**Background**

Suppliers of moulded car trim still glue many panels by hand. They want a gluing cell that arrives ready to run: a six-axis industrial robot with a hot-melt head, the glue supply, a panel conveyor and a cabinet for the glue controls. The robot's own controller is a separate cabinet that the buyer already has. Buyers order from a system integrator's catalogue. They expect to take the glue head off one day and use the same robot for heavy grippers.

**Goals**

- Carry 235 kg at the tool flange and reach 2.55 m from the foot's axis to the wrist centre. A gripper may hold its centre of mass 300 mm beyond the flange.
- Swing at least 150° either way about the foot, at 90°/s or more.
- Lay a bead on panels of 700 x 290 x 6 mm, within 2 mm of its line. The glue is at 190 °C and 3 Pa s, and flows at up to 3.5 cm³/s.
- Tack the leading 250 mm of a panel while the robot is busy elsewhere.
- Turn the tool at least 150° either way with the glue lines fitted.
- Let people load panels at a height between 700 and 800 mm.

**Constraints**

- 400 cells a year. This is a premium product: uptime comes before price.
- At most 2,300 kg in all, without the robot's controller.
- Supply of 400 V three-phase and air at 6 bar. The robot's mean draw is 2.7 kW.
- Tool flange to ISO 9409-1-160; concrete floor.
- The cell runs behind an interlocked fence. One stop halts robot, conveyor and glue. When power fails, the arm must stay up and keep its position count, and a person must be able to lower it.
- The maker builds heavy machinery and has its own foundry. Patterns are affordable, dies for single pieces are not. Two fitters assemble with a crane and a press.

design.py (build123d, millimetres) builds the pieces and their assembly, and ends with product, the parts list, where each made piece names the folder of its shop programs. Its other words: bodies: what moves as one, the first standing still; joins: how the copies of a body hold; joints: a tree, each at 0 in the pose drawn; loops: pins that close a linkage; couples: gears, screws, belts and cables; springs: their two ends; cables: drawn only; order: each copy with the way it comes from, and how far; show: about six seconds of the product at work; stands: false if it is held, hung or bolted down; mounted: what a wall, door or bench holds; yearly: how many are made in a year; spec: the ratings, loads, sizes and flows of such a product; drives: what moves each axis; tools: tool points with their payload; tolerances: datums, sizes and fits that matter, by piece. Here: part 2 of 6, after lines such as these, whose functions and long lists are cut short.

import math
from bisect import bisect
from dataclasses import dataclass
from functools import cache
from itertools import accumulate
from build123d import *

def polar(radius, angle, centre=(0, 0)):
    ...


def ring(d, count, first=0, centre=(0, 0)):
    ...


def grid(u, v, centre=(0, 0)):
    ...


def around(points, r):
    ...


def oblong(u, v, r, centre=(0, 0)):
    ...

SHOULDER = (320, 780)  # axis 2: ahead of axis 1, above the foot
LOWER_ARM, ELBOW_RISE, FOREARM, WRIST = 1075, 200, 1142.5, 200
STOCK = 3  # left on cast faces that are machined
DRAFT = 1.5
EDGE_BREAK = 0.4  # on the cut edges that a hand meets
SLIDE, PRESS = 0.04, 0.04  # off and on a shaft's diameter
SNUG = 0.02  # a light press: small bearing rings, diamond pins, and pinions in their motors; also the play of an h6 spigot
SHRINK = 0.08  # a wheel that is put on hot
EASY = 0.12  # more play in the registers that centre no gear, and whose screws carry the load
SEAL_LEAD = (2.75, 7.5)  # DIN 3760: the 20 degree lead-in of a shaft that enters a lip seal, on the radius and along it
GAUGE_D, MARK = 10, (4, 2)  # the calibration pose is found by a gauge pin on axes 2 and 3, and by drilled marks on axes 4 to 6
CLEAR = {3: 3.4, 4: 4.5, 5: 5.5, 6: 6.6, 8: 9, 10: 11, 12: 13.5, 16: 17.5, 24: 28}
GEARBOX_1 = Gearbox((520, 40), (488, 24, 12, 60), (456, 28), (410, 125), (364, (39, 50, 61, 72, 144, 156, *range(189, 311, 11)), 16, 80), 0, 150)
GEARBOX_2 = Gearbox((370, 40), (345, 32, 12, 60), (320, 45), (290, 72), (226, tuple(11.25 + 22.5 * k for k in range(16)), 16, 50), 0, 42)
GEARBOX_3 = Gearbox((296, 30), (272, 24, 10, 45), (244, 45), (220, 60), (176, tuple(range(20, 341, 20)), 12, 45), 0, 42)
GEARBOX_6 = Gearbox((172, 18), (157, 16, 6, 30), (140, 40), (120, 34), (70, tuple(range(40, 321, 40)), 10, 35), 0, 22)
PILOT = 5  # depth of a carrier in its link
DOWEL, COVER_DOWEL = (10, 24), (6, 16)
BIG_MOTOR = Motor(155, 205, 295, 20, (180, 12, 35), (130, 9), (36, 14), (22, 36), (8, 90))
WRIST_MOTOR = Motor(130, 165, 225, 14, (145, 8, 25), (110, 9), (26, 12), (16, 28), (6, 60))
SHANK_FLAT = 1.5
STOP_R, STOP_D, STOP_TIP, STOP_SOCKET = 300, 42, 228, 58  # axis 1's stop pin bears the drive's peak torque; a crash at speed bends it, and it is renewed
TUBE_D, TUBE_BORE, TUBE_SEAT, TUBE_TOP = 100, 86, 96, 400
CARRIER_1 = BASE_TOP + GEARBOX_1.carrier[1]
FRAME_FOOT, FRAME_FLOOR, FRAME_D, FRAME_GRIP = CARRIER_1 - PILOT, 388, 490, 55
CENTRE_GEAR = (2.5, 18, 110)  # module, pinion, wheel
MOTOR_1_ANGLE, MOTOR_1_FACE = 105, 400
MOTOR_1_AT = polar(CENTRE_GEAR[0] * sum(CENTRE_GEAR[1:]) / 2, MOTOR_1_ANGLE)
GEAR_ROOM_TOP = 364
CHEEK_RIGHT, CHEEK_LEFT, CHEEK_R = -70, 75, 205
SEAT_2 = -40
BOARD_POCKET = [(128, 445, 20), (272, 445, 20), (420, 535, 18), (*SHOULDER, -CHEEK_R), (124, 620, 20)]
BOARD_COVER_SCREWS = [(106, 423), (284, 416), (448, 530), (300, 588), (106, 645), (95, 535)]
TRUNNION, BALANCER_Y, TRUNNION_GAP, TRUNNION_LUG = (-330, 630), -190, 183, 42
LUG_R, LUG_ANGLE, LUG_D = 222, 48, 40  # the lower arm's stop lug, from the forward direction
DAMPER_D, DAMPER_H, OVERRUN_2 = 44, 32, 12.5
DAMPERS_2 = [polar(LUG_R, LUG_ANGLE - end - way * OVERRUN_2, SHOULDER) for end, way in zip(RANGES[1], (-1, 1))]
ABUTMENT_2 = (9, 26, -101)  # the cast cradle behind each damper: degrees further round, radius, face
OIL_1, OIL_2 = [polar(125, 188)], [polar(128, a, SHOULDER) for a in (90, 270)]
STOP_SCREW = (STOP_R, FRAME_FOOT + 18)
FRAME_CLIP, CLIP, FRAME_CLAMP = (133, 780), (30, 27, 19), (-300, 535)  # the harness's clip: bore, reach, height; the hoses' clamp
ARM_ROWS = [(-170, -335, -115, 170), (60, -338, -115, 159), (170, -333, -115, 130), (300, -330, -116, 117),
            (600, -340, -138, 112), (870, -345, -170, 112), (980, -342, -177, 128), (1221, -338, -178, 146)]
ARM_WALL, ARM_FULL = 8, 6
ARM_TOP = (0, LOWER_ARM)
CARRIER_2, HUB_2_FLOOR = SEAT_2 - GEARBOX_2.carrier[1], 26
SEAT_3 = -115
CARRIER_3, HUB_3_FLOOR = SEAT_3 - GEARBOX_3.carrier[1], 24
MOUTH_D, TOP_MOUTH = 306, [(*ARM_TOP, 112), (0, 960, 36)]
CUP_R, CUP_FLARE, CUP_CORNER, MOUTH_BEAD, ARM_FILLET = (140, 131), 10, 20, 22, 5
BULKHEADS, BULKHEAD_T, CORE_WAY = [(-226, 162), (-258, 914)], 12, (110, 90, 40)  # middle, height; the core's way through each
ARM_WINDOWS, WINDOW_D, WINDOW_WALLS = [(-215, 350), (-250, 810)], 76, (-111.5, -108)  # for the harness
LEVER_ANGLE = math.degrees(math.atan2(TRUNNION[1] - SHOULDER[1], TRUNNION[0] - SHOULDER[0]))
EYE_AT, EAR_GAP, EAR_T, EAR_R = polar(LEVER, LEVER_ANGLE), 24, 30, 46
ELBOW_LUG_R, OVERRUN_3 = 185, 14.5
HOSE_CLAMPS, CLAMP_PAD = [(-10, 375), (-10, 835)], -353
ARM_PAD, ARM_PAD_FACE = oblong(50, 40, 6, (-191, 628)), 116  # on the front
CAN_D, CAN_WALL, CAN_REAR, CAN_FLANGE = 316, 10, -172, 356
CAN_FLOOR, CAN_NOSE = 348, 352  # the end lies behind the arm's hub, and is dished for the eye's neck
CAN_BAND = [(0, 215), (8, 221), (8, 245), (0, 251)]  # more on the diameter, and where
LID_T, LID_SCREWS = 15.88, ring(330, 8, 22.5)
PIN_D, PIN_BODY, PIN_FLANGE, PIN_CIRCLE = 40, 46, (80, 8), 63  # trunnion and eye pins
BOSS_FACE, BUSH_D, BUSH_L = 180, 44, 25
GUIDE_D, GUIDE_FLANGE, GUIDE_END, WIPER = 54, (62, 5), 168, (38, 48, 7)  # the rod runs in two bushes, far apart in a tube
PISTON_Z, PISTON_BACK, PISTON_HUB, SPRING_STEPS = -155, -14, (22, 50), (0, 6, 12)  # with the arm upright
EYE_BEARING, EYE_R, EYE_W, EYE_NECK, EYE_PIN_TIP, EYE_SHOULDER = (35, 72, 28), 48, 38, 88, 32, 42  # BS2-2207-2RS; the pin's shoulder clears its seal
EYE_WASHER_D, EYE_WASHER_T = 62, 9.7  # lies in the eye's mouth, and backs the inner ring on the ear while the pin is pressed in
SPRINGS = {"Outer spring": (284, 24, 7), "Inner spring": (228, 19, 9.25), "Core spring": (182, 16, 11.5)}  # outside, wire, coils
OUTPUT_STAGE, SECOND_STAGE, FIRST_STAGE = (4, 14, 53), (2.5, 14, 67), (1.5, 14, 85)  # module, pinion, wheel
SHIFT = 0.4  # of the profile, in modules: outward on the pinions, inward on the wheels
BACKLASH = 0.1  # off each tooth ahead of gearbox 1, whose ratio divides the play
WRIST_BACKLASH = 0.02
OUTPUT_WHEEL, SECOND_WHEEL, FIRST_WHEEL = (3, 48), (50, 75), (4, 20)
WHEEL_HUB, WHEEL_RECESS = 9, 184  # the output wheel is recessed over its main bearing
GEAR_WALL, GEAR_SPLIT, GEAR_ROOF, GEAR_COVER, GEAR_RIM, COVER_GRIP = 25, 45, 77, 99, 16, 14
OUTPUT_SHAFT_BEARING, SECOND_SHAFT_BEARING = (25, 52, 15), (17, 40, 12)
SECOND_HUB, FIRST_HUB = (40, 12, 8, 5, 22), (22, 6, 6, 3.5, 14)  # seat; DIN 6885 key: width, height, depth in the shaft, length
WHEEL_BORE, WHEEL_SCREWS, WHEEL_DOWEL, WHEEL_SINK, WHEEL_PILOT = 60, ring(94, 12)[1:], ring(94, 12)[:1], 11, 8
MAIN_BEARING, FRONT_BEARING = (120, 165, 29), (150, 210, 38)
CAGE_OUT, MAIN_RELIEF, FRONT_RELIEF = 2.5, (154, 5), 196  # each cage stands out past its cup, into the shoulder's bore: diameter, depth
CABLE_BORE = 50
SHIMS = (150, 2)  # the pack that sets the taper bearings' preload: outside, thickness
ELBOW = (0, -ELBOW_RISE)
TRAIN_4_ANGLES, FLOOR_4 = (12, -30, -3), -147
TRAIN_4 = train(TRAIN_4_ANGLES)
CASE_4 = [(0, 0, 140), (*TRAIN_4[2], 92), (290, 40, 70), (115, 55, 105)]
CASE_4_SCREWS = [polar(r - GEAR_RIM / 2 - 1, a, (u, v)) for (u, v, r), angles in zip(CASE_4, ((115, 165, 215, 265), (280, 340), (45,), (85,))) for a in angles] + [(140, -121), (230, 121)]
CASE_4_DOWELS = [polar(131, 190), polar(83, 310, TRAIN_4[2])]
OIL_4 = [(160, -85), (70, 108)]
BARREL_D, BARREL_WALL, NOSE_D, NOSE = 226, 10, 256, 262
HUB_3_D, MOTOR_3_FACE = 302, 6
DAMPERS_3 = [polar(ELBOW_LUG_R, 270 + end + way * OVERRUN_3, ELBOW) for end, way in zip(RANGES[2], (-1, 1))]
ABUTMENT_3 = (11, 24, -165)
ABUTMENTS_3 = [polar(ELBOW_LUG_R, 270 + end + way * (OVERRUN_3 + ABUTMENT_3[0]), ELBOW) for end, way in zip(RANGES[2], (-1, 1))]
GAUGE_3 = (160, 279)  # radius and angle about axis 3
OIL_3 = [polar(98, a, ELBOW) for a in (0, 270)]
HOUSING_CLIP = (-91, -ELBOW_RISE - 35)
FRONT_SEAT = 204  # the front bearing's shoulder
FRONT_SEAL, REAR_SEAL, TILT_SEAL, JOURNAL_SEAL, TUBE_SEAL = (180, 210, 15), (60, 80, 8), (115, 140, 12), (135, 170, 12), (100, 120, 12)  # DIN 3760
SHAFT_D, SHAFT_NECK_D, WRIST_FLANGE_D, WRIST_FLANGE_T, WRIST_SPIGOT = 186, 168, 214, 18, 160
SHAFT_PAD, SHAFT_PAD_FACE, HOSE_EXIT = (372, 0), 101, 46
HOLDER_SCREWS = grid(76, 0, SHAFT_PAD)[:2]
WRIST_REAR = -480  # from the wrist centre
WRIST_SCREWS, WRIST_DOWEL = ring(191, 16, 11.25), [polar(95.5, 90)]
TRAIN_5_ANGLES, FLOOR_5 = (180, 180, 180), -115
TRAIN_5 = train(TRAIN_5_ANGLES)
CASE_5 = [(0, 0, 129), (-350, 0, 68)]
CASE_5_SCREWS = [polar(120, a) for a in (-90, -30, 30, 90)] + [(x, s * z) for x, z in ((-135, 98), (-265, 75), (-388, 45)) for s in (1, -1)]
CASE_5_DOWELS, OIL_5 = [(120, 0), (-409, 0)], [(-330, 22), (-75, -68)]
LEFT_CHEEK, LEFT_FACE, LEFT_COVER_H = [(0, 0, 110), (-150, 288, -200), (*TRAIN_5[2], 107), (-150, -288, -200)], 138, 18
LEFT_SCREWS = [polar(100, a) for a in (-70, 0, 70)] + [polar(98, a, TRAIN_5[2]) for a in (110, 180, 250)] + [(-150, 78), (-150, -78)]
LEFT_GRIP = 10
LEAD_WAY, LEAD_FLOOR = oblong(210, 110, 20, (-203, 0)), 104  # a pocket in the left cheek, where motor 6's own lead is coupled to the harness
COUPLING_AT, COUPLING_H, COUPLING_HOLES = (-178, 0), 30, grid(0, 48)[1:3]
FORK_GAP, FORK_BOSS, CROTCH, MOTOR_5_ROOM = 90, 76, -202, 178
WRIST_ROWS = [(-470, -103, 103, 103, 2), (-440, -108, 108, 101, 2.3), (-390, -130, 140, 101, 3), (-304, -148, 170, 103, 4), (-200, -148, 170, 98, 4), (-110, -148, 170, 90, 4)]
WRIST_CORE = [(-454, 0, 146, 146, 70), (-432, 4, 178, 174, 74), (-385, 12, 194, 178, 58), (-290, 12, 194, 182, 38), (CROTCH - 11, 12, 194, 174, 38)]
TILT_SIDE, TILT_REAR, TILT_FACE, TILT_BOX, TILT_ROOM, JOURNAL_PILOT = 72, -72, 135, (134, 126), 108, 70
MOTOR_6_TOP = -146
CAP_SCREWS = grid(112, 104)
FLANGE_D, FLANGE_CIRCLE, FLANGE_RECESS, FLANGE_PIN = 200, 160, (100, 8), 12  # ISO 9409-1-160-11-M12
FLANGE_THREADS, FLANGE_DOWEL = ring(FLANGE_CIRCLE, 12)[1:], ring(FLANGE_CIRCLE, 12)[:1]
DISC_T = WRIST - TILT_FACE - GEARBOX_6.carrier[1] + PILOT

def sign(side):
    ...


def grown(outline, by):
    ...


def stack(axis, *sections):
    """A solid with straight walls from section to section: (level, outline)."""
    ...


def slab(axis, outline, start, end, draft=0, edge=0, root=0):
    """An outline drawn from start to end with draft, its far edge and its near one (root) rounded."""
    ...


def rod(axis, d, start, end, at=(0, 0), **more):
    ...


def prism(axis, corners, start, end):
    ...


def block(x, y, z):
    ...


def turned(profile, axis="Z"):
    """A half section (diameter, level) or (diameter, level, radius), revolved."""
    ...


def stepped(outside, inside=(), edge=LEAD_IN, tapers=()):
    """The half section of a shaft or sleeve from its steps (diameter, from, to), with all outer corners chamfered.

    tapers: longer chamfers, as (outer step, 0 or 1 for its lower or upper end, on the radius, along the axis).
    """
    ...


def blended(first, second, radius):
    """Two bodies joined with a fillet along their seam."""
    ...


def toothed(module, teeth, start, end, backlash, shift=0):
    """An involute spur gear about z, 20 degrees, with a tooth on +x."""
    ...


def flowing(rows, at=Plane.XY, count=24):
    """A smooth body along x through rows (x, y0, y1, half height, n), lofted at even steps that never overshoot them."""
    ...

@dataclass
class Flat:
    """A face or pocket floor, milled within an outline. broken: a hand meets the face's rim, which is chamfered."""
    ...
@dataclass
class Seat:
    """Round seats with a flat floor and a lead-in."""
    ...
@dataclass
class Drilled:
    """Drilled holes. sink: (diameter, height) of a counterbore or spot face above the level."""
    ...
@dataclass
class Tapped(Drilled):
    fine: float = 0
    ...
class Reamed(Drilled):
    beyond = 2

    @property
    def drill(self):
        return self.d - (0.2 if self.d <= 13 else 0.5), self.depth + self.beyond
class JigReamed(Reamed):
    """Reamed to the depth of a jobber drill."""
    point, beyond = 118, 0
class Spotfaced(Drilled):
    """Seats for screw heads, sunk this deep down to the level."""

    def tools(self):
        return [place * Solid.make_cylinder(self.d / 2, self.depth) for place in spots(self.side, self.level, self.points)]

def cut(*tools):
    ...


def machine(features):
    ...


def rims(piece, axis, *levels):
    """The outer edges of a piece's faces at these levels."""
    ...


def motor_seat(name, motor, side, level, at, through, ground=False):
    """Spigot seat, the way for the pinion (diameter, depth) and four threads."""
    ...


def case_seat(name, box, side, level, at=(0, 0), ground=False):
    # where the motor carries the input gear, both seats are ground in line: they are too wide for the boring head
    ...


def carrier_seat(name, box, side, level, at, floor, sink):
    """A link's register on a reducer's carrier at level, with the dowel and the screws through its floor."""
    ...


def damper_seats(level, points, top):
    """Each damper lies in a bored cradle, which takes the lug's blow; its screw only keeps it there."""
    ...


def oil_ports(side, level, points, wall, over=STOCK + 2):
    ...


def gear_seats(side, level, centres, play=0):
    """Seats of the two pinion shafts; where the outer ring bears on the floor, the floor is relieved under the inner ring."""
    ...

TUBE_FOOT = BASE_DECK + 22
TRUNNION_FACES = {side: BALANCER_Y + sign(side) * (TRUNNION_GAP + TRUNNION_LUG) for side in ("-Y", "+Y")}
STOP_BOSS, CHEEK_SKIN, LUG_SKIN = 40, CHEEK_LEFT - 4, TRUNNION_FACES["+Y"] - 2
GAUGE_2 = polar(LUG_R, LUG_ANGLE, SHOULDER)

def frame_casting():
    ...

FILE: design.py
FRAME_CUTS = [
    Flat("Foot", "-Z", FRAME_FOOT, [(0, 0, FRAME_D / 2 + 6), (STOP_R, 0, STOP_BOSS + 10)], broken=True),
    *carrier_seat("Gearbox 1", GEARBOX_1, "-Z", CARRIER_1, (0, 0), FRAME_GRIP, (28, 60)),
    Seat("Tube seal", "-Z", GEAR_ROOM_TOP, [(0, 0)], TUBE_SEAL[1], TUBE_SEAL[2]),
    Seat("Stop pin", "-Z", FRAME_FOOT, [(STOP_R, 0)], STOP_D, STOP_SOCKET),
    Flat("Motor 1 face", "+Z", MOTOR_1_FACE, oblong(BIG_MOTOR.square + 4, BIG_MOTOR.square + 4, 16, MOTOR_1_AT)),
    *motor_seat("Motor 1", BIG_MOTOR, "+Z", MOTOR_1_FACE, MOTOR_1_AT, (56, 38)),
    oil_ports("+Z", FRAME_FLOOR - 1, OIL_1, 24),
    Seat("Gearbox 2 face", "-Y", CHEEK_RIGHT - 6, [SHOULDER], GEARBOX_2.flange[0] + 3, SEAT_2 - CHEEK_RIGHT + 6, lead=0),
    *case_seat("Gearbox 2", GEARBOX_2, "-Y", SEAT_2, SHOULDER, ground=True),
    *damper_seats(CHEEK_RIGHT + STOCK, DAMPERS_2, ABUTMENT_2[2]),
    Drilled("Gauge hole", "-Y", CHEEK_RIGHT, [GAUGE_2], GAUGE_D, 27),
    Tapped("Stop pin screw", "-Y", -STOP_BOSS, [STOP_SCREW], 8, 26, (16, STOCK)),
    Flat("Motor 2 face", "+Y", CHEEK_LEFT, oblong(BIG_MOTOR.square + 34, BIG_MOTOR.square + 34, 42, SHOULDER), broken=True),
    Flat("Board cover face", "+Y", CHEEK_LEFT, grown(BOARD_POCKET, 22), broken=True),
    *motor_seat("Motor 2", BIG_MOTOR, "+Y", CHEEK_LEFT, SHOULDER, (56, 37), ground=True),
    Tapped("Board cover threads", "+Y", CHEEK_LEFT, BOARD_COVER_SCREWS, 6, 12),
    oil_ports("+Y", CHEEK_LEFT - 5, OIL_2, 32),
    Tapped("Harness clip thread", "+Y", CHEEK_SKIN, [FRAME_CLIP], 8, 13),
    Tapped("Hose clamp thread", "+Y", LUG_SKIN, [FRAME_CLAMP], 10, 22),
    *(feature for side, face in TRUNNION_FACES.items() for feature in (
        Flat("Trunnion face", side, face, [(*TRUNNION, PIN_FLANGE[0] / 2 + 8)], broken=True),
        Seat("Trunnion bore", side, face, [TRUNNION], PIN_BODY, TRUNNION_LUG + 1),
        Tapped("Trunnion threads", side, face, ring(PIN_CIRCLE, 3, 0, TRUNNION), 8, 15)))]


def make_frame():
    with BuildPart() as frame:
        add(frame_casting())
        machine(FRAME_CUTS)
        chamfer(rims(frame, "Z", FRAME_FOOT) + rims(frame, "Y", CHEEK_LEFT, *TRUNNION_FACES.values()), EDGE_BREAK)
    return frame.part


# ================================================================ Lower arm
@cache
def arm_body(wall=0):
    """The arm's skin, or with a wall the room inside it; each end is a barrel about its axis."""
    rows = [(z, y0 + wall, y1 - wall, half - wall, ARM_FULL) for z, y0, y1, half in ARM_ROWS]
    turns = [math.radians(a) for a in range(8, 91, 8)]
    low, high = ([(axis + s * row[3] * math.cos(t), *row[1:3], row[3] * math.sin(t), ARM_FULL) for t in turns]
                 for axis, s, row in ((0, -1, rows[0]), (LOWER_ARM, 1, rows[-1])))
    return flowing(low + rows[1:-1] + high[::-1], Plane((0, 0, 0), (0, 0, 1), (-1, 0, 0)), 44)


ARM_SLANTS = [[(-206, -200), (-368, 215), (-368, -200)], [(-362, 900), (-300, 1240), (-362, 1240)]]  # both mouths lean in
ARM_LUG, ELBOW_LUG = polar(LUG_R, LUG_ANGLE), polar(ELBOW_LUG_R, 270, ARM_TOP)
EAR_FACE = BALANCER_Y - EAR_GAP - EAR_T


def hub_cups():
    (_, low), (_, high), inset = *BULKHEADS, BULKHEAD_T / 2 + CUP_CORNER
    shoulder = stack("Y", *((y, [(0, 0, r), *around(grid(190, 0, (0, low - inset))[:2], CUP_CORNER)])
                            for y, r in ((CARRIER_2 - HUB_2_FLOOR - 2, CUP_R[0]), (ARM_ROWS[0][1] + MOUTH_BEAD, CUP_R[0] + CUP_FLARE))))
    elbow = slab("Y", [(*ARM_TOP, CUP_R[1]), *around(grid(168, 0, (0, high + inset))[2:], CUP_CORNER)], CARRIER_3 - HUB_3_FLOOR - 2, -400)
    elbow &= prism("X", [(-190, 900), (-190, 1240), (ARM_SLANTS[1][1][0] + MOUTH_BEAD, 1240), (ARM_ROWS[5][1] + MOUTH_BEAD, 900)], -180, 180)
    return shoulder, elbow.solid()


@cache
def arm_room():
    (_, low), (_, high) = BULKHEADS
    box = arm_body(ARM_WALL) & block((-200, 200), (-400, 0), (low + BULKHEAD_T / 2, high - BULKHEAD_T / 2))
    with BuildPart() as room:
        add(box.solid().fillet(ARM_FILLET, box.faces().filter_by(GeomType.PLANE).edges()))
        add([cup.fillet(ARM_FILLET, [e for f in cup.faces() if abs(f.normal_at().Y) > 0.9 for e in f.edges()]) for cup in hub_cups()])
        add([slab("Z", oblong(*CORE_WAY, (0, y)), z - BULKHEAD_T, z + BULKHEAD_T) for y, z in BULKHEADS])
    return room.part


@cache
def lower_arm_casting():
    with BuildPart() as arm:
        add(arm_body())
        ear = [(*EYE_AT, EAR_R), (*polar(60, LEVER_ANGLE - 14), 98)]  # the fork that the balancer pulls on stands on the shoulder's cup
        for s in (-1, 1):
            add(blended(arm.part, slab("Y", ear, BALANCER_Y + s * EAR_GAP, BALANCER_Y + s * (EAR_GAP + EAR_T + 2), edge=3, root=3), ARM_FILLET), mode=Mode.REPLACE)
        add(slab("Y", [(*ARM_LUG, LUG_D / 2 + 3), (*polar(120, LUG_ANGLE), 38)], CARRIER_2 + 3, CARRIER_2 - 52, edge=6))
        add(rod("Y", LUG_D, CARRIER_2 - 20, CHEEK_RIGHT - 10, ARM_LUG, edge=4))
        add(rod("Y", LUG_D, CARRIER_3 - 15, CARRIER_3 + 28, ELBOW_LUG, edge=4))
        add([rod("Y", 44, CLAMP_PAD + 32, CLAMP_PAD - 2, at, draft=5) for at in HOSE_CLAMPS])
        add(slab("X", ARM_PAD, ARM_PAD_FACE - 12, ARM_PAD_FACE, 10))
        cut(arm_room())
        add(slab("Y", [(*ELBOW_LUG, LUG_D / 2 + 6), (0, LOWER_ARM - 125, 46)], CARRIER_3, CARRIER_3 - 20))  # ties the elbow's lug to the hub
        add(rod("Y", GEARBOX_2.carrier[0] + 22, CARRIER_2 + PILOT + STOCK, CARRIER_2 - HUB_2_FLOOR - 2))
        add(rod("Y", GEARBOX_3.carrier[0] + 22, CARRIER_3 + PILOT + STOCK, CARRIER_3 - HUB_3_FLOOR - 2, ARM_TOP))
        cut(*(prism("X", corners, -180, 180) for corners in ARM_SLANTS))
        cut(rod("Y", MOUTH_D, -300, -400), slab("Y", TOP_MOUTH, -270, -400))
        for box, face, at in ((GEARBOX_2, CARRIER_2, (0, 0)), (GEARBOX_3, CARRIER_3, ARM_TOP)):
            cut(rod("Y", box.link_screws[0] - 56, face + 20, face - 40, at))
        cut(*(rod("X", WINDOW_D, -60, -140, at, draft=-DRAFT) for at in ARM_WINDOWS))
    return arm.part


LOWER_ARM_CUTS = [
    Flat("Shoulder face", "+Y", CARRIER_2 + PILOT, [(0, 0, GEARBOX_2.carrier[0] / 2 + 20)]),
    Flat("Elbow face", "+Y", CARRIER_3 + PILOT, [(*ARM_TOP, GEARBOX_3.carrier[0] / 2 + 20)]),
    *carrier_seat("Gearbox 2", GEARBOX_2, "+Y", CARRIER_2, (0, 0), HUB_2_FLOOR, (28, 4)),
    *carrier_seat("Gearbox 3", GEARBOX_3, "+Y", CARRIER_3, ARM_TOP, HUB_3_FLOOR, (22, 4)),
    Drilled("Shoulder gauge hole", "+Y", CHEEK_RIGHT - 10, [ARM_LUG], GAUGE_D, 8),
    Drilled("Elbow gauge hole", "+Y", CARRIER_3 + PILOT, [polar(*GAUGE_3, ARM_TOP)], GAUGE_D, 14),
    Flat("Eye pin face", "-Y", EAR_FACE, [(*EYE_AT, PIN_FLANGE[0] / 2 + 1)]),
    Seat("Outer ear", "-Y", EAR_FACE, [EYE_AT], PIN_BODY, EAR_T + 1),
    Seat("Inner ear", "-Y", BALANCER_Y + EAR_GAP, [EYE_AT], EYE_PIN_TIP, EAR_T + 3, lead=0),
    Tapped("Eye pin threads", "-Y", EAR_FACE, ring(PIN_CIRCLE, 3, 0, EYE_AT), 8, 15),
    *(Tapped("Hose clamp thread", "-Y", CLAMP_PAD, [at], 10, 22, (32, 4)) for at in HOSE_CLAMPS)]


def make_lower_arm():
    with BuildPart() as arm:
        add(lower_arm_casting())
        machine(LOWER_ARM_CUTS)
    return arm.part


# ================================================================ Balancer
@cache
def balancer_room():
    bore, (_, inner, core), (_, low, high) = CAN_D - 2 * CAN_WALL, (d + 6 for d, *_ in SPRINGS.values()), (CAN_FLOOR + step for step in SPRING_STEPS)
    band = [(bore + more, z) for more, z in CAN_BAND]  # cored out, so that the wall stays even
    return turned([(0, CAN_REAR - 10), (bore, CAN_REAR - 10), *band, (bore, CAN_FLOOR, 5), (inner + 1, CAN_FLOOR), (inner, low, 2), (core + 1, low), (core, high, 2), (140, high, 5),
                   (84, CAN_NOSE - 36, 5), (GUIDE_D - 2 * STOCK, CAN_NOSE - 36), (GUIDE_D - 2 * STOCK, CAN_NOSE + 40), (0, CAN_NOSE + 40)])


@cache
def balancer_casting():
    with BuildPart() as can:
        add(turned([(0, CAN_REAR), (CAN_D, CAN_REAR), *((CAN_D + more, z) for more, z in CAN_BAND), (CAN_D, CAN_FLOOR + 12, 20),
                    (200, CAN_FLOOR + 25, 30), (120, CAN_FLOOR + 28, 8), (90, CAN_NOSE + STOCK, 5), (0, CAN_NOSE + STOCK)]))
        add(slab("Z", around(LID_SCREWS, 16), CAN_REAR - STOCK, CAN_REAR + 26, edge=5))
        for s in (-1, 1):
            add(blended(can.part, rod("Y", 100, s * 130, s * (BOSS_FACE + STOCK), draft=10), 12), mode=Mode.REPLACE)
        cut(balancer_room())
    return can.part


BALANCER_CUTS = [
    Flat("Lid face", "-Z", CAN_REAR, [(0, 0, CAN_FLANGE / 2 + 10)]),
    Tapped("Lid threads", "-Z", CAN_REAR, LID_SCREWS, 10, 17),
    Seat("Nose", "+Z", CAN_NOSE + STOCK, [(0, 0)], 76, STOCK, lead=0),
    Seat("Guide flange", "+Z", CAN_NOSE, [(0, 0)], GUIDE_FLANGE[0] + 0.5, GUIDE_FLANGE[1], lead=0),
    Seat("Rod guide", "+Z", CAN_NOSE - GUIDE_FLANGE[1], [(0, 0)], GUIDE_D, 33),
    *(feature for side in ("-Y", "+Y") for feature in (
        Flat("Trunnion boss", side, sign(side) * BOSS_FACE, [(0, 0, 50)]), Seat("Trunnion bush", side, sign(side) * BOSS_FACE, [(0, 0)], BUSH_D, BUSH_L)))]


def make_balancer_housing():
    with BuildPart() as can:
        add(balancer_casting())
        machine(BALANCER_CUTS)
    return can.part


# ================================================================ Arm housing and forearm
SPLIT_4, MOTOR_4_FACE = FLOOR_4 - GEAR_SPLIT, FLOOR_4 + GEAR_WALL
REAR_SEAT = FLOOR_4 - WHEEL_HUB + SHIMS[1] + MAIN_BEARING[2]
DAMPER_3_FACE = -135


@cache
def housing_rooms():
    """The shaft's tunnel, and the room of gearbox 3."""
    bore, hub = BARREL_D - 2 * BARREL_WALL, Pos(0, 0, -ELBOW_RISE)
    tunnel = turned([(0, FLOOR_4 - 10), (MAIN_RELIEF[0], FLOOR_4 - 10), (MAIN_RELIEF[0], REAR_SEAT + 12), (bore, REAR_SEAT + 26, 10), (bore, FRONT_SEAT - 30, 10),
                     (FRONT_RELIEF, FRONT_SEAT - 14), (FRONT_RELIEF, FRONT_SEAT + STOCK), (204, FRONT_SEAT + STOCK), (204, NOSE + 10), (0, NOSE + 10)], "X")
    gear_room = hub * turned([(0, SEAT_3 - 10), (238, SEAT_3 - 10), (238, -62), (224, -24, 8), (0, -24)], "Y")
    return tunnel - rod("Y", 264, -130, -14, ELBOW, edge=10), gear_room


@cache
def arm_housing_casting():
    with BuildPart() as housing:
        add(turned([(0, -140), (BARREL_D + 24, -140), (BARREL_D, -112, 20), (BARREL_D, 160, 20), (NOSE_D, 178, 8), (NOSE_D, 232, 6), (236, 238), (232, NOSE + STOCK), (0, NOSE + STOCK)], "X"))
        add(blended(housing.part, rod("Y", HUB_3_D, 0, SEAT_3 - STOCK, ELBOW, root=14), 8), mode=Mode.REPLACE)
        add(slab("X", CASE_4, SPLIT_4 - STOCK, MOTOR_4_FACE - 5, edge=10))
        add(slab("X", oblong(WRIST_MOTOR.square + 2, WRIST_MOTOR.square + 2, 26, TRAIN_4[2]), FLOOR_4 + 4, MOTOR_4_FACE + STOCK))
        add(slab("Y", [(175, -85, 25), (80, -85, 25), (115, -215, 25)], -62, -22, edge=8, root=8))  # web from the hub to the nose
        add(slab("Y", oblong(BIG_MOTOR.square + 2, BIG_MOTOR.square + 2, 16, ELBOW), -10, MOTOR_3_FACE + STOCK))
        add(slab("Z", oblong(230, 64, 8, (-28, 0)), 100, 130, 3, 3))  # pads for the user's equipment
        add(slab("Z", oblong(54, 190, 8, (188, 0)), 70, 131, 3, 3))
        add([slab("Y", [(*at, DAMPER_D / 2 + 7), (*behind, ABUTMENT_3[1] + 4)], -40, DAMPER_3_FACE - 2, DRAFT) for at, behind in zip(DAMPERS_3, ABUTMENTS_3)])
        add([rod("Y", 2 * ABUTMENT_3[1], DAMPER_3_FACE, ABUTMENT_3[2], at, edge=4) for at in ABUTMENTS_3])
        add(slab("Y", [*around((DAMPERS_3[1], ABUTMENTS_3[1]), DAMPER_D / 2 + 10), (115, -ELBOW_RISE - 10, 52)], -96, -54, edge=6, root=4))
        add(slab("Y", oblong(64, 46, 10, (12, -ELBOW_RISE - 151)), -100, -30, edge=6, root=6))  # calibration pad
        cut(*housing_rooms(), slab("X", grown(CASE_4, -GEAR_RIM), SPLIT_4 - 10, FLOOR_4, edge=3))
    return housing.part


ARM_HOUSING_CUTS = [
    Flat("Gear case face", "-X", SPLIT_4, grown(CASE_4, 8)),
    Seat("Rear bearing", "-X", FLOOR_4, [(0, 0)], MAIN_BEARING[1] - PRESS, REAR_SEAT - FLOOR_4, ground=True),
    *gear_seats("-X", FLOOR_4, TRAIN_4),
    Tapped("Cover threads", "-X", SPLIT_4, CASE_4_SCREWS, 6, 14),
    Reamed("Cover dowels", "-X", SPLIT_4, CASE_4_DOWELS, COVER_DOWEL[0], COVER_DOWEL[1] // 2),
    Flat("Nose", "+X", NOSE, [(0, 0, NOSE_D / 2)]),
    Seat("Front bearing and seal", "+X", NOSE, [(0, 0)], FRONT_BEARING[1] - PRESS, NOSE - FRONT_SEAT, ground=True),
    Flat("Motor 4 face", "+X", MOTOR_4_FACE, oblong(WRIST_MOTOR.square + 20, WRIST_MOTOR.square + 20, 42, TRAIN_4[2])),
    *motor_seat("Motor 4", WRIST_MOTOR, "+X", MOTOR_4_FACE, TRAIN_4[2], (40, GEAR_WALL + 1)),
    Flat("Gearbox 3 face", "-Y", SEAT_3, [(*ELBOW, HUB_3_D / 2 + 2)]),
    *case_seat("Gearbox 3", GEARBOX_3, "-Y", SEAT_3, ELBOW, ground=True),
    *damper_seats(DAMPER_3_FACE, DAMPERS_3, ABUTMENT_3[2]),
    Flat("Motor 3 face", "+Y", MOTOR_3_FACE, oblong(BIG_MOTOR.square + 10, BIG_MOTOR.square + 10, 22, ELBOW)),
    *motor_seat("Motor 3", BIG_MOTOR, "+Y", MOTOR_3_FACE, ELBOW, (56, 32), ground=True),
    Drilled("Gauge hole", "-Y", -100, [polar(*GAUGE_3, ELBOW)], GAUGE_D, 71),
    Drilled("Zero mark", "+Y", 117, [(NOSE - 8, 0)], *MARK),
    oil_ports("+Y", -1, OIL_3, 24),
    Tapped("Harness clip thread", "+Y", 0, [HOUSING_CLIP], 8, 13)]


def make_arm_housing():
    with BuildPart() as housing:
        add(arm_housing_casting())
        machine(ARM_HOUSING_CUTS)
    return housing.part


def gear_cover_casting(side, floor, outline, centres, bosses):
    """A ribless lid with a boss for each outer bearing; bosses: more of them, as (centre, diameter, from, to)."""
    axis = side[1]

    def at(height):
        return floor + sign(side) * height

    with BuildPart() as cover:
        add(slab(axis, outline, at(GEAR_SPLIT - STOCK), at(GEAR_COVER), 1.1, 20))
        cut(slab(axis, grown(outline, -GEAR_RIM), at(GEAR_SPLIT - 10), at(GEAR_COVER - 8), 2, 8))
        for centre, size in zip(centres, (OUTPUT_SHAFT_BEARING, SECOND_SHAFT_BEARING)):
            add(rod(axis, size[1] + 20, at(GEAR_COVER - 4), at(GEAR_ROOF - STOCK), centre, draft=5))
        add([rod(axis, d, at(start), at(end), centre, draft=8) for centre, d, start, end in bosses])
    return cover.part


def gear_cover_cuts(side, floor, outline, centres, screws, dowels, oil):
    inner, s = ("+" if sign(side) < 0 else "-") + side[1], sign(side)
    return [Flat("Joint face", inner, floor + s * GEAR_SPLIT, grown(outline, 8), broken=True),
            *(Flat("Bearing boss", inner, floor + s * GEAR_ROOF, [(*at, size[1] / 2 + 10)]) for at, size in zip(centres, (OUTPUT_SHAFT_BEARING, SECOND_SHAFT_BEARING))),
            *gear_seats(inner, floor + s * GEAR_ROOF, centres, 0.3),
            Reamed("Dowels", inner, floor + s * GEAR_SPLIT, dowels, COVER_DOWEL[0], COVER_GRIP + 1),
            Spotfaced("Dowel ways", side, floor + s * (GEAR_SPLIT + COVER_GRIP), dowels, 11, GEAR_COVER - GEAR_SPLIT - COVER_GRIP + 3),
            Drilled("Screw holes", side, floor + s * (GEAR_SPLIT + COVER_GRIP), screws, CLEAR[6], COVER_GRIP + 1, (11, GEAR_COVER - GEAR_SPLIT - COVER_GRIP + 3)),
            oil_ports(side, floor + s * (GEAR_COVER - 3), oil, 13)]


@cache
def elbow_cover_casting():
    bosses = [((0, 0), 104, GEAR_COVER - 4, GEAR_COVER + 8 + STOCK), *((at, 34, GEAR_COVER - 4, GEAR_COVER - 16) for at in OIL_4)]
    return gear_cover_casting("-X", FLOOR_4, CASE_4, TRAIN_4, bosses)


REAR_SEAL_FACE = FLOOR_4 - GEAR_COVER - 8
ELBOW_COVER_CUTS = [*gear_cover_cuts("-X", FLOOR_4, CASE_4, TRAIN_4, CASE_4_SCREWS, CASE_4_DOWELS, OIL_4),
                    Flat("Seal boss", "-X", REAR_SEAL_FACE, [(0, 0, 56)]),
                    Seat("Seal", "-X", REAR_SEAL_FACE, [(0, 0)], *REAR_SEAL[1:]),
                    Seat("Sleeve way", "-X", REAR_SEAL_FACE + REAR_SEAL[2], [(0, 0)], REAR_SEAL[0] + 4, 9, lead=0)]


def make_elbow_gear_cover():
    with BuildPart() as cover:
        add(elbow_cover_casting())
        machine(ELBOW_COVER_CUTS)
        chamfer(rims(cover, "X", SPLIT_4), EDGE_BREAK)
    return cover.part


SHAFT_END, SHAFT_FLANGE, SHAFT_COLLAR = FLOOR_4 - WHEEL_HUB, FOREARM + WRIST_REAR, FRONT_SEAT + FRONT_BEARING[2]
# the turned stretches of the forearm, (diameter, x) from each end inward
SHAFT_TAIL = [(WHEEL_BORE + SNUG - 2, SHAFT_END - WHEEL_PILOT), (WHEEL_BORE + SNUG, SHAFT_END - WHEEL_PILOT + 1), (WHEEL_BORE + SNUG, SHAFT_END),
              (MAIN_BEARING[0] - 2, SHAFT_END), (MAIN_BEARING[0] + PRESS, SHAFT_END + 1), (MAIN_BEARING[0] + PRESS, 100), (FRONT_BEARING[0] + PRESS, FRONT_SEAT - 6),
              (FRONT_BEARING[0] + PRESS, SHAFT_COLLAR), (FRONT_SEAL[0] - 3, SHAFT_COLLAR), (FRONT_SEAL[0], SHAFT_COLLAR + 3), (FRONT_SEAL[0], NOSE + 4), (SHAFT_D, NOSE + 4)]
SHAFT_HEAD = [(WRIST_SPIGOT - EASY - 2, SHAFT_FLANGE + PILOT), (WRIST_SPIGOT - EASY, SHAFT_FLANGE + PILOT - 1), (WRIST_SPIGOT - EASY, SHAFT_FLANGE), (WRIST_FLANGE_D, SHAFT_FLANGE)]
SHAFT_SKIN = [(SHAFT_D, 440, 60), (SHAFT_NECK_D, 480, 60), (SHAFT_NECK_D, SHAFT_FLANGE - WRIST_FLANGE_T, 3), (WRIST_FLANGE_D, SHAFT_FLANGE - WRIST_FLANGE_T)]
SHAFT_BORE = [(CABLE_BORE, -118), (105, -100, 20), (105, 102), (132, 200), (132, 254, 20), (169, 282, 20), (169, 435), (154, 478), (154, 625), (144, 645)]  # cored
FOREARM_CUTS = [Tapped("Wheel threads", "-X", SHAFT_END, WHEEL_SCREWS, 10, 20), JigReamed("Wheel dowel", "-X", SHAFT_END, WHEEL_DOWEL, DOWEL[0], DOWEL[1] / 2),
                Drilled("Wrist screw holes", "+X", SHAFT_FLANGE, WRIST_SCREWS, CLEAR[10], WRIST_FLANGE_T + 1),
                JigReamed("Wrist dowel", "+X", SHAFT_FLANGE, WRIST_DOWEL, DOWEL[0], DOWEL[1] / 2), Tapped("Hose holder threads", "+Y", SHAFT_PAD_FACE, HOLDER_SCREWS, 10, 22),
                Drilled("Zero mark", "+Y", SHAFT_D / 2, [(NOSE + 10, 0)], *MARK)]


def forearm_body(tail, head):
    bore = [(CABLE_BORE, tail[0][1]), *SHAFT_BORE, (SHAFT_BORE[-1][0], head[0][1])]
    with BuildPart() as shaft:
        add(turned([*tail, *SHAFT_SKIN, *head[::-1], *bore[::-1]], "X"))
        add([slab("Y", oblong(104, 64, 8, SHAFT_PAD), s * 85, s * SHAFT_PAD_FACE, 5, 2) for s in (-1, 1)])  # pads for hose holders
        cut(rod("Y", HOSE_EXIT, 60, SHAFT_PAD_FACE, SHAFT_PAD))
    return shaft.part


def make_forearm_shaft():
    with BuildPart() as shaft:
        add(forearm_body(SHAFT_TAIL, SHAFT_HEAD))
        machine(FOREARM_CUTS)
    return shaft.part


# ================================================================ Wrist
SPLIT_5, MOTOR_5_FACE = FLOOR_5 - GEAR_SPLIT, FLOOR_5 + GEAR_WALL
JOURNAL_END = WHEEL_HUB - FLOOR_5
TILT_SEAT = JOURNAL_END - SHIMS[1] - MAIN_BEARING[2]  # the shoulders of both tilt bearings
SEAL_SEAT = TILT_SEAT - MAIN_RELIEF[1]

@cache
def wrist_room():
    with BuildPart() as room:
        add(rod("Y", MOTOR_5_ROOM, LEFT_FACE + 10, MOTOR_5_FACE + STOCK, TRAIN_5[2]))
        add(rod("Y", WRIST_MOTOR.spigot[0] - 2 * STOCK, 0, MOTOR_5_FACE - 7, TRAIN_5[2]))
        add(rod("X", WRIST_SPIGOT - 2 * STOCK, WRIST_REAR - 10, TRAIN_5[2][0]))
        add(stack("X", *((x, oblong(wide, high, r, (y, 0))) for x, y, wide, high, r in WRIST_CORE)))
        add(slab("Y", LEAD_WAY, LEFT_FACE + 10, LEAD_FLOOR, edge=5))
    return room.part


@cache
def wrist_casting():
    with BuildPart() as wrist:
        add(flowing(WRIST_ROWS))
        cut(slab("Z", oblong(400, 2 * FORK_GAP + 2, 55, (CROTCH + 200, 0)), -150, 150), block((-500, 0), (LEFT_FACE - 6, 200), (-150, 150)))
        add(rod("X", WRIST_FLANGE_D, WRIST_REAR - STOCK, WRIST_REAR + 26, edge=4))
        add(slab("Y", CASE_5, SPLIT_5 - STOCK, -FORK_GAP, edge=12))
        add(slab("Y", LEFT_CHEEK, LEFT_FACE + STOCK, FORK_GAP, edge=8))
        add([stack("Y", (s * (FORK_GAP + 1), [(0, 0, 99)]), (s * FORK_BOSS, [(0, 0, 82)])) for s in (-1, 1)])
        cut(wrist_room(), slab("Y", grown(CASE_5, -GEAR_RIM), SPLIT_5 - 10, FLOOR_5, edge=3))
        cut(rod("Y", TILT_SEAL[1] - 2 * STOCK, -150, 150))
        cut(*(rod("Y", MAIN_BEARING[1] - 2 * STOCK, s * (TILT_SEAT + STOCK), s * 150) for s in (-1, 1)))
    return wrist.part


WRIST_CUTS = [
    Flat("Gear case face", "-Y", SPLIT_5, grown(CASE_5, 8)),
    Seat("Right bearing", "-Y", FLOOR_5, [(0, 0)], MAIN_BEARING[1] - PRESS, -FLOOR_5 - TILT_SEAT, ground=True),
    *gear_seats("-Y", FLOOR_5, TRAIN_5),
    Tapped("Gear cover threads", "-Y", SPLIT_5, CASE_5_SCREWS, 6, 14),
    Reamed("Gear cover dowels", "-Y", SPLIT_5, CASE_5_DOWELS, COVER_DOWEL[0], COVER_DOWEL[1] // 2),
    Flat("Cable cover face", "+Y", LEFT_FACE, grown(LEFT_CHEEK, 8)),
    Seat("Journal seal", "+Y", LEFT_FACE, [(0, 0)], *JOURNAL_SEAL[1:]),
    Seat("Left bearing", "+Y", LEFT_FACE - JOURNAL_SEAL[2], [(0, 0)], MAIN_BEARING[1] - PRESS, LEFT_FACE - JOURNAL_SEAL[2] - TILT_SEAT, ground=True),
    *(feature for side in ("-Y", "+Y") for feature in (
        Seat("Cage relief", side, sign(side) * TILT_SEAT, [(0, 0)], *MAIN_RELIEF, lead=0), Seat("Seal", side, sign(side) * SEAL_SEAT, [(0, 0)], TILT_SEAL[1], TILT_SEAL[2] + 1))),
    Tapped("Coupling threads", "+Y", LEAD_FLOOR, [(COUPLING_AT[0], z) for _, z in COUPLING_HOLES], 4, 9),
    Flat("Motor 5 face", "+Y", MOTOR_5_FACE, [(*TRAIN_5[2], WRIST_MOTOR.corners / 2 + 1.5)]),
    *motor_seat("Motor 5", WRIST_MOTOR, "+Y", MOTOR_5_FACE, TRAIN_5[2], (40, GEAR_WALL + 1)),
    Tapped("Cable cover threads", "+Y", LEFT_FACE, LEFT_SCREWS, 6, 14),
    Flat("Forearm face", "-X", WRIST_REAR, [(0, 0, WRIST_FLANGE_D / 2 + 8)]),
    Seat("Forearm register", "-X", WRIST_REAR, [(0, 0)], WRIST_SPIGOT, PILOT + 1),
    Tapped("Forearm threads", "-X", WRIST_REAR, WRIST_SCREWS, 10, 20),
    Reamed("Forearm dowel", "-X", WRIST_REAR, WRIST_DOWEL, DOWEL[0], DOWEL[1] / 2 + 1)]
# The left bearing runs in grease between two seals; the lip of the inner one points to the fork, and lets the old grease out
NIPPLE = ("-Z", -LEFT_CHEEK[0][2], [(0, JOURNAL_END - 3)])
WRIST_JIG_CUTS = [Drilled("Zero mark", "+X", LEFT_CHEEK[0][2], [(FORK_GAP + 12, 0)], *MARK), Tapped("Nipple thread", *NIPPLE, 6, 8), Drilled("Grease way", *NIPPLE, 4, 29)]


def make_wrist_housing():
    with BuildPart() as wrist:
        add(wrist_casting())
        machine(WRIST_CUTS + WRIST_JIG_CUTS)
    return wrist.part


@cache
def wrist_cover_casting():
    bosses = [((0, 0), 132, GEAR_COVER - 4, GEAR_COVER + 3), *((at, 34, GEAR_COVER - 4, GEAR_COVER - 16) for at in OIL_5)]
    return gear_cover_casting("-Y", FLOOR_5, CASE_5, TRAIN_5, bosses)


WRIST_COVER_CUTS = gear_cover_cuts("-Y", FLOOR_5, CASE_5, TRAIN_5, CASE_5_SCREWS, CASE_5_DOWELS, OIL_5)


def make_wrist_gear_cover():
    with BuildPart() as cover:
        add(wrist_cover_casting())
        machine(WRIST_COVER_CUTS)
        chamfer(rims(cover, "Y", SPLIT_5), EDGE_BREAK)
    return cover.part


@cache
def cable_cover_casting():
    with BuildPart() as cover:
        add(slab("Y", LEFT_CHEEK, LEFT_FACE - STOCK, LEFT_FACE + LEFT_COVER_H, 3, 12))
        cut(slab("Y", grown(LEFT_CHEEK, -18), LEFT_FACE - 10, LEFT_FACE + LEFT_COVER_H - 5, 3, 4))
    return cover.part


CABLE_COVER_CUTS = [Flat("Joint face", "-Y", LEFT_FACE, grown(LEFT_CHEEK, 8), broken=True),
                    Drilled("Screw holes", "+Y", LEFT_FACE + LEFT_GRIP, LEFT_SCREWS, CLEAR[6], LEFT_GRIP + 1, (11, 14))]


def make_wrist_cable_cover():
    with BuildPart() as cover:
        add(cable_cover_casting())
        machine(CABLE_COVER_CUTS)
        chamfer(rims(cover, "Y", LEFT_FACE), EDGE_BREAK)
    return cover.part


@cache
def tilt_room():
    return slab("X", oblong(TILT_ROOM, TILT_ROOM, 23), TILT_REAR - 10, TILT_FACE - 20) + rod("X", GEARBOX_6.spigot[0] - 4, TILT_FACE - 39, TILT_FACE + 10)


@cache
def tilt_casting():
    with BuildPart() as tilt:
        a, b, c, d = oblong(*TILT_BOX, 16)
        add(slab("X", [a, (0, a[1] + 1.5, 16), b, c, (0, c[1] - 1.5, 16), d], TILT_REAR - STOCK, 118))  # drafted both ways from the middle
        add(turned([(0, 66), (120, 66), (GEARBOX_6.flange[0] + 2, 113, 15), (GEARBOX_6.flange[0] + 2, TILT_FACE + STOCK), (0, TILT_FACE + STOCK)], "X"))
        add([rod("Y", 140, 0, s * (TILT_SIDE + STOCK), draft=DRAFT) for s in (-1, 1)])
        cut(tilt_room(), rod("Y", CABLE_BORE, -90, 90))
    return tilt.part


CABLE_JOURNAL_SCREWS = WHEEL_SCREWS[::2]
TILT_CUTS = [
    Flat("Gearbox face", "+X", TILT_FACE, [(0, 0, 95)]),
    *case_seat("Gearbox 6", GEARBOX_6, "+X", TILT_FACE),
    Flat("Cap face", "-X", TILT_REAR, grown(oblong(*TILT_BOX, 16), 26)),
    Tapped("Cap threads", "-X", TILT_REAR, CAP_SCREWS, 5, 12),
    *(feature for side, screws in (("-Y", WHEEL_SCREWS), ("+Y", CABLE_JOURNAL_SCREWS)) for feature in (
        Flat("Journal face", side, sign(side) * TILT_SIDE, [(0, 0, 72)]),
        Seat("Journal register", side, sign(side) * TILT_SIDE, [(0, 0)], JOURNAL_PILOT, PILOT),
        Tapped("Journal threads", side, sign(side) * TILT_SIDE, screws, 10, 24))),
    Drilled("Zero mark", "+Y", GEARBOX_6.flange[0] / 2 + 1, [(TILT_FACE - 10, 0)], *MARK),
    Reamed("Journal dowel", "-Y", -TILT_SIDE, WHEEL_DOWEL, DOWEL[0], DOWEL[1] / 2 + 1)]


def make_tilt_housing():
    with BuildPart() as tilt:
        add(tilt_casting())
        machine(TILT_CUTS)
    return tilt.part


def cap_room():
    half = [(53, 25), (30, 50), (-30, 50), (-53, 25)]
    return slab("X", around(half + [(-u, -v) for u, v in half], 8), TILT_REAR + 10, MOTOR_6_TOP + 5, DRAFT, 3)


@cache
def motor_cap_casting():
    with BuildPart() as cap:
        add(slab("X", oblong(*TILT_BOX, 16), TILT_REAR + STOCK, MOTOR_6_TOP, DRAFT, 5))
        cut(*(slab("X", [(u, v, 6), (1.3 * u, 1.3 * v, 16)], TILT_REAR - 10, MOTOR_6_TOP - 1, -1) for u, v in CAP_SCREWS))  # flutes for the screws
        cut(cap_room())
    return cap.part


MOTOR_CAP_CUTS = [Flat("Joint face", "+X", TILT_REAR, grown(oblong(*TILT_BOX, 16), 26)),
                  Drilled("Screw holes", "+X", TILT_REAR, CAP_SCREWS, CLEAR[5], 9), Spotfaced("Screw seats", "-X", TILT_REAR - 8, CAP_SCREWS, 10, 3)]


def make_motor_6_cap():
    with BuildPart() as cap:
        add(motor_cap_casting())
        machine(MOTOR_CAP_CUTS)
    return cap.part


# ================================================================ Turned pieces: outer steps, bores, and what is drilled or milled afterwards
@dataclass
class Round:
    outside: list
    inside: list = ()
    cuts: list = ()
    teeth: tuple = ()  # module, count, from, to
    keyway: tuple = ()  # width, distance of its floor from the axis
    tapers: list = ()
    shift: float = 0

    @property
    def backlash(self):
        return round(WRIST_BACKLASH * self.teeth[0], 2) if self.shift else BACKLASH


def round_piece(spec):
    with BuildPart() as piece:
        with BuildSketch(Plane.XZ):
            Polygon(*[(d / 2, z) for d, z in stepped(spec.outside, spec.inside, tapers=spec.tapers)], align=None)
        revolve(axis=Axis.Z)
        if spec.teeth:
            module, count, start, end = spec.teeth
            cut(rod("Z", module * (count + 4), start, end) - toothed(module, count, start - 1, end + 1, spec.backlash, spec.shift))
        if spec.keyway:
            width, floor = spec.keyway
            cut(block((0, floor), (-width / 2, width / 2), (spec.inside[0][1], spec.inside[-1][2])))
        machine(spec.cuts)
    return piece.part


def tips(module, count, shift=0):
    return round(module * (count + 2 + 2 * shift), 2)


def shank(motor):
    """A pinion's shank in the motor's hollow shaft, measured from the motor's flange."""
    return motor.socket[0] + SNUG, motor.nose[1] - motor.socket[1] + 1, motor.nose[1]


def shank_flat(motor):
    _, start, end = shank(motor)
    return Flat("Driving flat", "+X", motor.socket[0] / 2 - SHANK_FLAT, oblong(60, end - start + 12, 10, (0, (start + end) / 2 - 14)))


def keeper_hole(motor, end):
    d, seat = motor.keeper[0], motor.keeper_seat
    return Drilled("Screw hole", "+Z", seat, [(0, 0)], CLEAR[d], seat - shank(motor)[1] + 1, ({4: 8, 6: 11, 8: 15}[d], end - seat))


def keyseat(hub, middle):
    seat, width, _, depth, length = hub
    return Flat("Keyseat", "+X", seat / 2 - depth, [(0, middle + s * (length - width) / 2, width / 2) for s in (-1, 1)], depth + 1)


def keyed_wheel(stage, hub, span):
    return Round([(tips(stage[0], stage[2], -SHIFT), *span)], [(hub[0], *span)], teeth=(stage[0], stage[2], *span), shift=-SHIFT,
                 keyway=(hub[1], hub[0] / 2 + hub[2] - hub[3] + 0.3))


def flanged_pin(body_end, *steps):
    """steps: (diameter, distance of its end from the flange)."""
    steps = [(PIN_BODY - SLIDE, body_end), *steps]
    shaft = [(d, -end, -start) for (d, end), (_, start) in zip(steps, [(0, 0), *steps])]
    return Round([*shaft[::-1], (PIN_FLANGE[0], 0, PIN_FLANGE[1])],
                 cuts=[Drilled("Screw holes", "+Z", PIN_FLANGE[1], ring(PIN_CIRCLE, 3), CLEAR[8], PIN_FLANGE[1] + 1)])


JOURNAL_L, SEAL_TRACK = JOURNAL_END - TILT_SIDE, TILT_SEAT - TILT_SIDE - 1
JOURNAL_STEPS = [(JOURNAL_PILOT - SLIDE, 1 - PILOT, 0), (TILT_SEAL[0], 0, SEAL_TRACK), (MAIN_BEARING[0] + PRESS, SEAL_TRACK, JOURNAL_L)]
PINION_1_TEETH = (MOTOR_1_FACE - GEAR_ROOM_TOP + 3, MOTOR_1_FACE - CARRIER_1 - 2)
CABLE_TUBE = Round([(TUBE_SEAT + 2 * PRESS, TUBE_FOOT - 20, TUBE_FOOT), (TUBE_D, TUBE_FOOT, TUBE_TOP)], [(TUBE_BORE, TUBE_FOOT - 20, TUBE_TOP)], tapers=[(1, 1, *SEAL_LEAD)])
CABLE_SLEEVE = Round([(WHEEL_BORE + PRESS, WHEEL_HUB + WHEEL_PILOT, GEAR_COVER + 20)], [(CABLE_BORE, WHEEL_HUB + WHEEL_PILOT, GEAR_COVER + 20)],
                     tapers=[(0, 1, *SEAL_LEAD)])
STOP_PIN = Round([(STOP_D + 14, STOP_TIP, STOP_TIP + 6), (STOP_D - SLIDE, STOP_TIP + 6, FRAME_FOOT + STOP_SOCKET)],
                 cuts=[Drilled("Retaining hole", "-Y", -STOP_D / 2, [(0, STOP_SCREW[1])], 8.2, 7)])
TRUNNION_PIN = flanged_pin(TRUNNION_LUG + TRUNNION_GAP - BOSS_FACE - 0.3, (PIN_D - SLIDE, TRUNNION_LUG + BUSH_L + 1))
EYE_PIN = flanged_pin(EAR_T + 2, (EYE_SHOULDER, EAR_T + EAR_GAP - EYE_BEARING[2] / 2), (EYE_BEARING[0] + SNUG, EAR_T + 2 * EAR_GAP - 1),
                      (EYE_PIN_TIP - SLIDE, 2 * (EAR_T + EAR_GAP) - 1))
EYE_WASHER = Round([(EYE_SHOULDER, 0, 2), (EYE_WASHER_D, 2, EYE_WASHER_T)], [(EYE_BEARING[0] + 0.2, 0, EYE_WASHER_T)])
AXIS_1_PINION = Round([shank(BIG_MOTOR), (32, BIG_MOTOR.nose[1], PINION_1_TEETH[0]), (tips(*CENTRE_GEAR[:2]), *PINION_1_TEETH)],
                      cuts=[keeper_hole(BIG_MOTOR, PINION_1_TEETH[1]), shank_flat(BIG_MOTOR)], teeth=(*CENTRE_GEAR[:2], *PINION_1_TEETH))
MOTOR_TEETH, SECOND_TEETH, OUTPUT_TEETH = (GEAR_WALL + FIRST_WHEEL[0] - 2, GEAR_WALL + FIRST_WHEEL[1] + 2), (SECOND_WHEEL[0] - 2, SECOND_WHEEL[1]), (2, SECOND_WHEEL[0])
MOTOR_PINION = Round([shank(WRIST_MOTOR), (18.4, WRIST_MOTOR.nose[1], MOTOR_TEETH[0]), (tips(*FIRST_STAGE[:2], SHIFT), *MOTOR_TEETH)],
                     cuts=[keeper_hole(WRIST_MOTOR, MOTOR_TEETH[1]), shank_flat(WRIST_MOTOR)], teeth=(*FIRST_STAGE[:2], *MOTOR_TEETH), shift=SHIFT)
SECOND_PINION = Round([(SECOND_SHAFT_BEARING[0] + SNUG / 2, -SECOND_SHAFT_BEARING[2], 0), (FIRST_HUB[0] + 1.5 * PRESS, 0, FIRST_WHEEL[1]), (28, FIRST_WHEEL[1], SECOND_TEETH[0]),
                       (tips(*SECOND_STAGE[:2], SHIFT), *SECOND_TEETH), (22, SECOND_TEETH[1], GEAR_ROOF), (SECOND_SHAFT_BEARING[0] + SNUG / 2, GEAR_ROOF, GEAR_ROOF + SECOND_SHAFT_BEARING[2])],
                      cuts=[keyseat(FIRST_HUB, sum(FIRST_WHEEL) / 2)], teeth=(*SECOND_STAGE[:2], *SECOND_TEETH), shift=SHIFT)
OUTPUT_PINION = Round([(OUTPUT_SHAFT_BEARING[0] + SNUG, -OUTPUT_SHAFT_BEARING[2], 0), (31, 0, OUTPUT_TEETH[0]), (tips(*OUTPUT_STAGE[:2], SHIFT), *OUTPUT_TEETH), (SECOND_HUB[0] + SHRINK, *SECOND_WHEEL),
                       (31, SECOND_WHEEL[1], GEAR_ROOF), (OUTPUT_SHAFT_BEARING[0] + SNUG, GEAR_ROOF, GEAR_ROOF + OUTPUT_SHAFT_BEARING[2])],
                      cuts=[keyseat(SECOND_HUB, sum(SECOND_WHEEL) / 2)], teeth=(*OUTPUT_STAGE[:2], *OUTPUT_TEETH), shift=SHIFT)
FIRST_GEAR, SECOND_GEAR = keyed_wheel(FIRST_STAGE, FIRST_HUB, FIRST_WHEEL), keyed_wheel(SECOND_STAGE, SECOND_HUB, SECOND_WHEEL)
OUTPUT_GEAR = Round([(tips(OUTPUT_STAGE[0], OUTPUT_STAGE[2], -SHIFT), *OUTPUT_WHEEL)], [(WHEEL_RECESS, OUTPUT_WHEEL[0], WHEEL_HUB), (WHEEL_BORE, WHEEL_HUB, OUTPUT_WHEEL[1])],
                    [Drilled("Screw holes", "+Z", OUTPUT_WHEEL[1] - WHEEL_SINK, WHEEL_SCREWS, CLEAR[10], 30, (17.5, WHEEL_SINK)),
                     Reamed("Dowel", "+Z", OUTPUT_WHEEL[1], WHEEL_DOWEL, DOWEL[0], 40), Drilled("Lightening holes", "+Z", OUTPUT_WHEEL[1], ring(156, 18), 20, 40)],
                    (OUTPUT_STAGE[0], OUTPUT_STAGE[2], *OUTPUT_WHEEL), shift=-SHIFT)
DRIVE_JOURNAL = Round([*JOURNAL_STEPS, (WHEEL_BORE + SNUG, JOURNAL_L, JOURNAL_L + WHEEL_PILOT)], tapers=[(1, 0, *SEAL_LEAD)],
                      cuts=[Drilled("Screw holes", "+Z", JOURNAL_L, WHEEL_SCREWS, CLEAR[10], JOURNAL_L + 1), Reamed("Dowel", "+Z", JOURNAL_L, WHEEL_DOWEL, DOWEL[0], JOURNAL_L + 1)])
CABLE_JOURNAL = Round([*JOURNAL_STEPS, (JOURNAL_SEAL[0], JOURNAL_L, JOURNAL_L + WHEEL_SINK)], [(CABLE_BORE, 1 - PILOT, JOURNAL_L + WHEEL_SINK)],
                      [Drilled("Screw holes", "+Z", JOURNAL_L, CABLE_JOURNAL_SCREWS, CLEAR[10], JOURNAL_L + 1, (17.5, WHEEL_SINK))],
                      tapers=[(step, end, 1, 2.5) for step, end in ((1, 0), (3, 1))])  # it enters the inner seal, and the outer one is pushed over its end
DISC_SINK = -FLANGE_RECESS[1] - WHEEL_SINK
TOOL_DISC = Round([(GEARBOX_6.flange[0] + 4, -DISC_T, -22), (FLANGE_D, -22, 0)],
                  [(GEARBOX_6.carrier[0], -DISC_T, PILOT - DISC_T), (40, PILOT - DISC_T, -FLANGE_RECESS[1]), (FLANGE_RECESS[0], -FLANGE_RECESS[1], 0)],
                  [Tapped("Tool threads", "+Z", 0, FLANGE_THREADS, 12, 18), Reamed("Tool pin hole", "+Z", 0, FLANGE_DOWEL, FLANGE_PIN, 14),
                   Drilled("Carrier screw holes", "+Z", DISC_SINK, GEARBOX_6.link_holes(), CLEAR[10], 13, (17.5, WHEEL_SINK)),
                   Reamed("Carrier dowel", "+Z", -FLANGE_RECESS[1], GEARBOX_6.dowel_hole(), DOWEL[0], 24)], tapers=[(1, 0, 11, 12)])
FLANGE_MARK = [Drilled("Zero mark", "+X", FLANGE_D / 2, [(0, -5)], *MARK)]
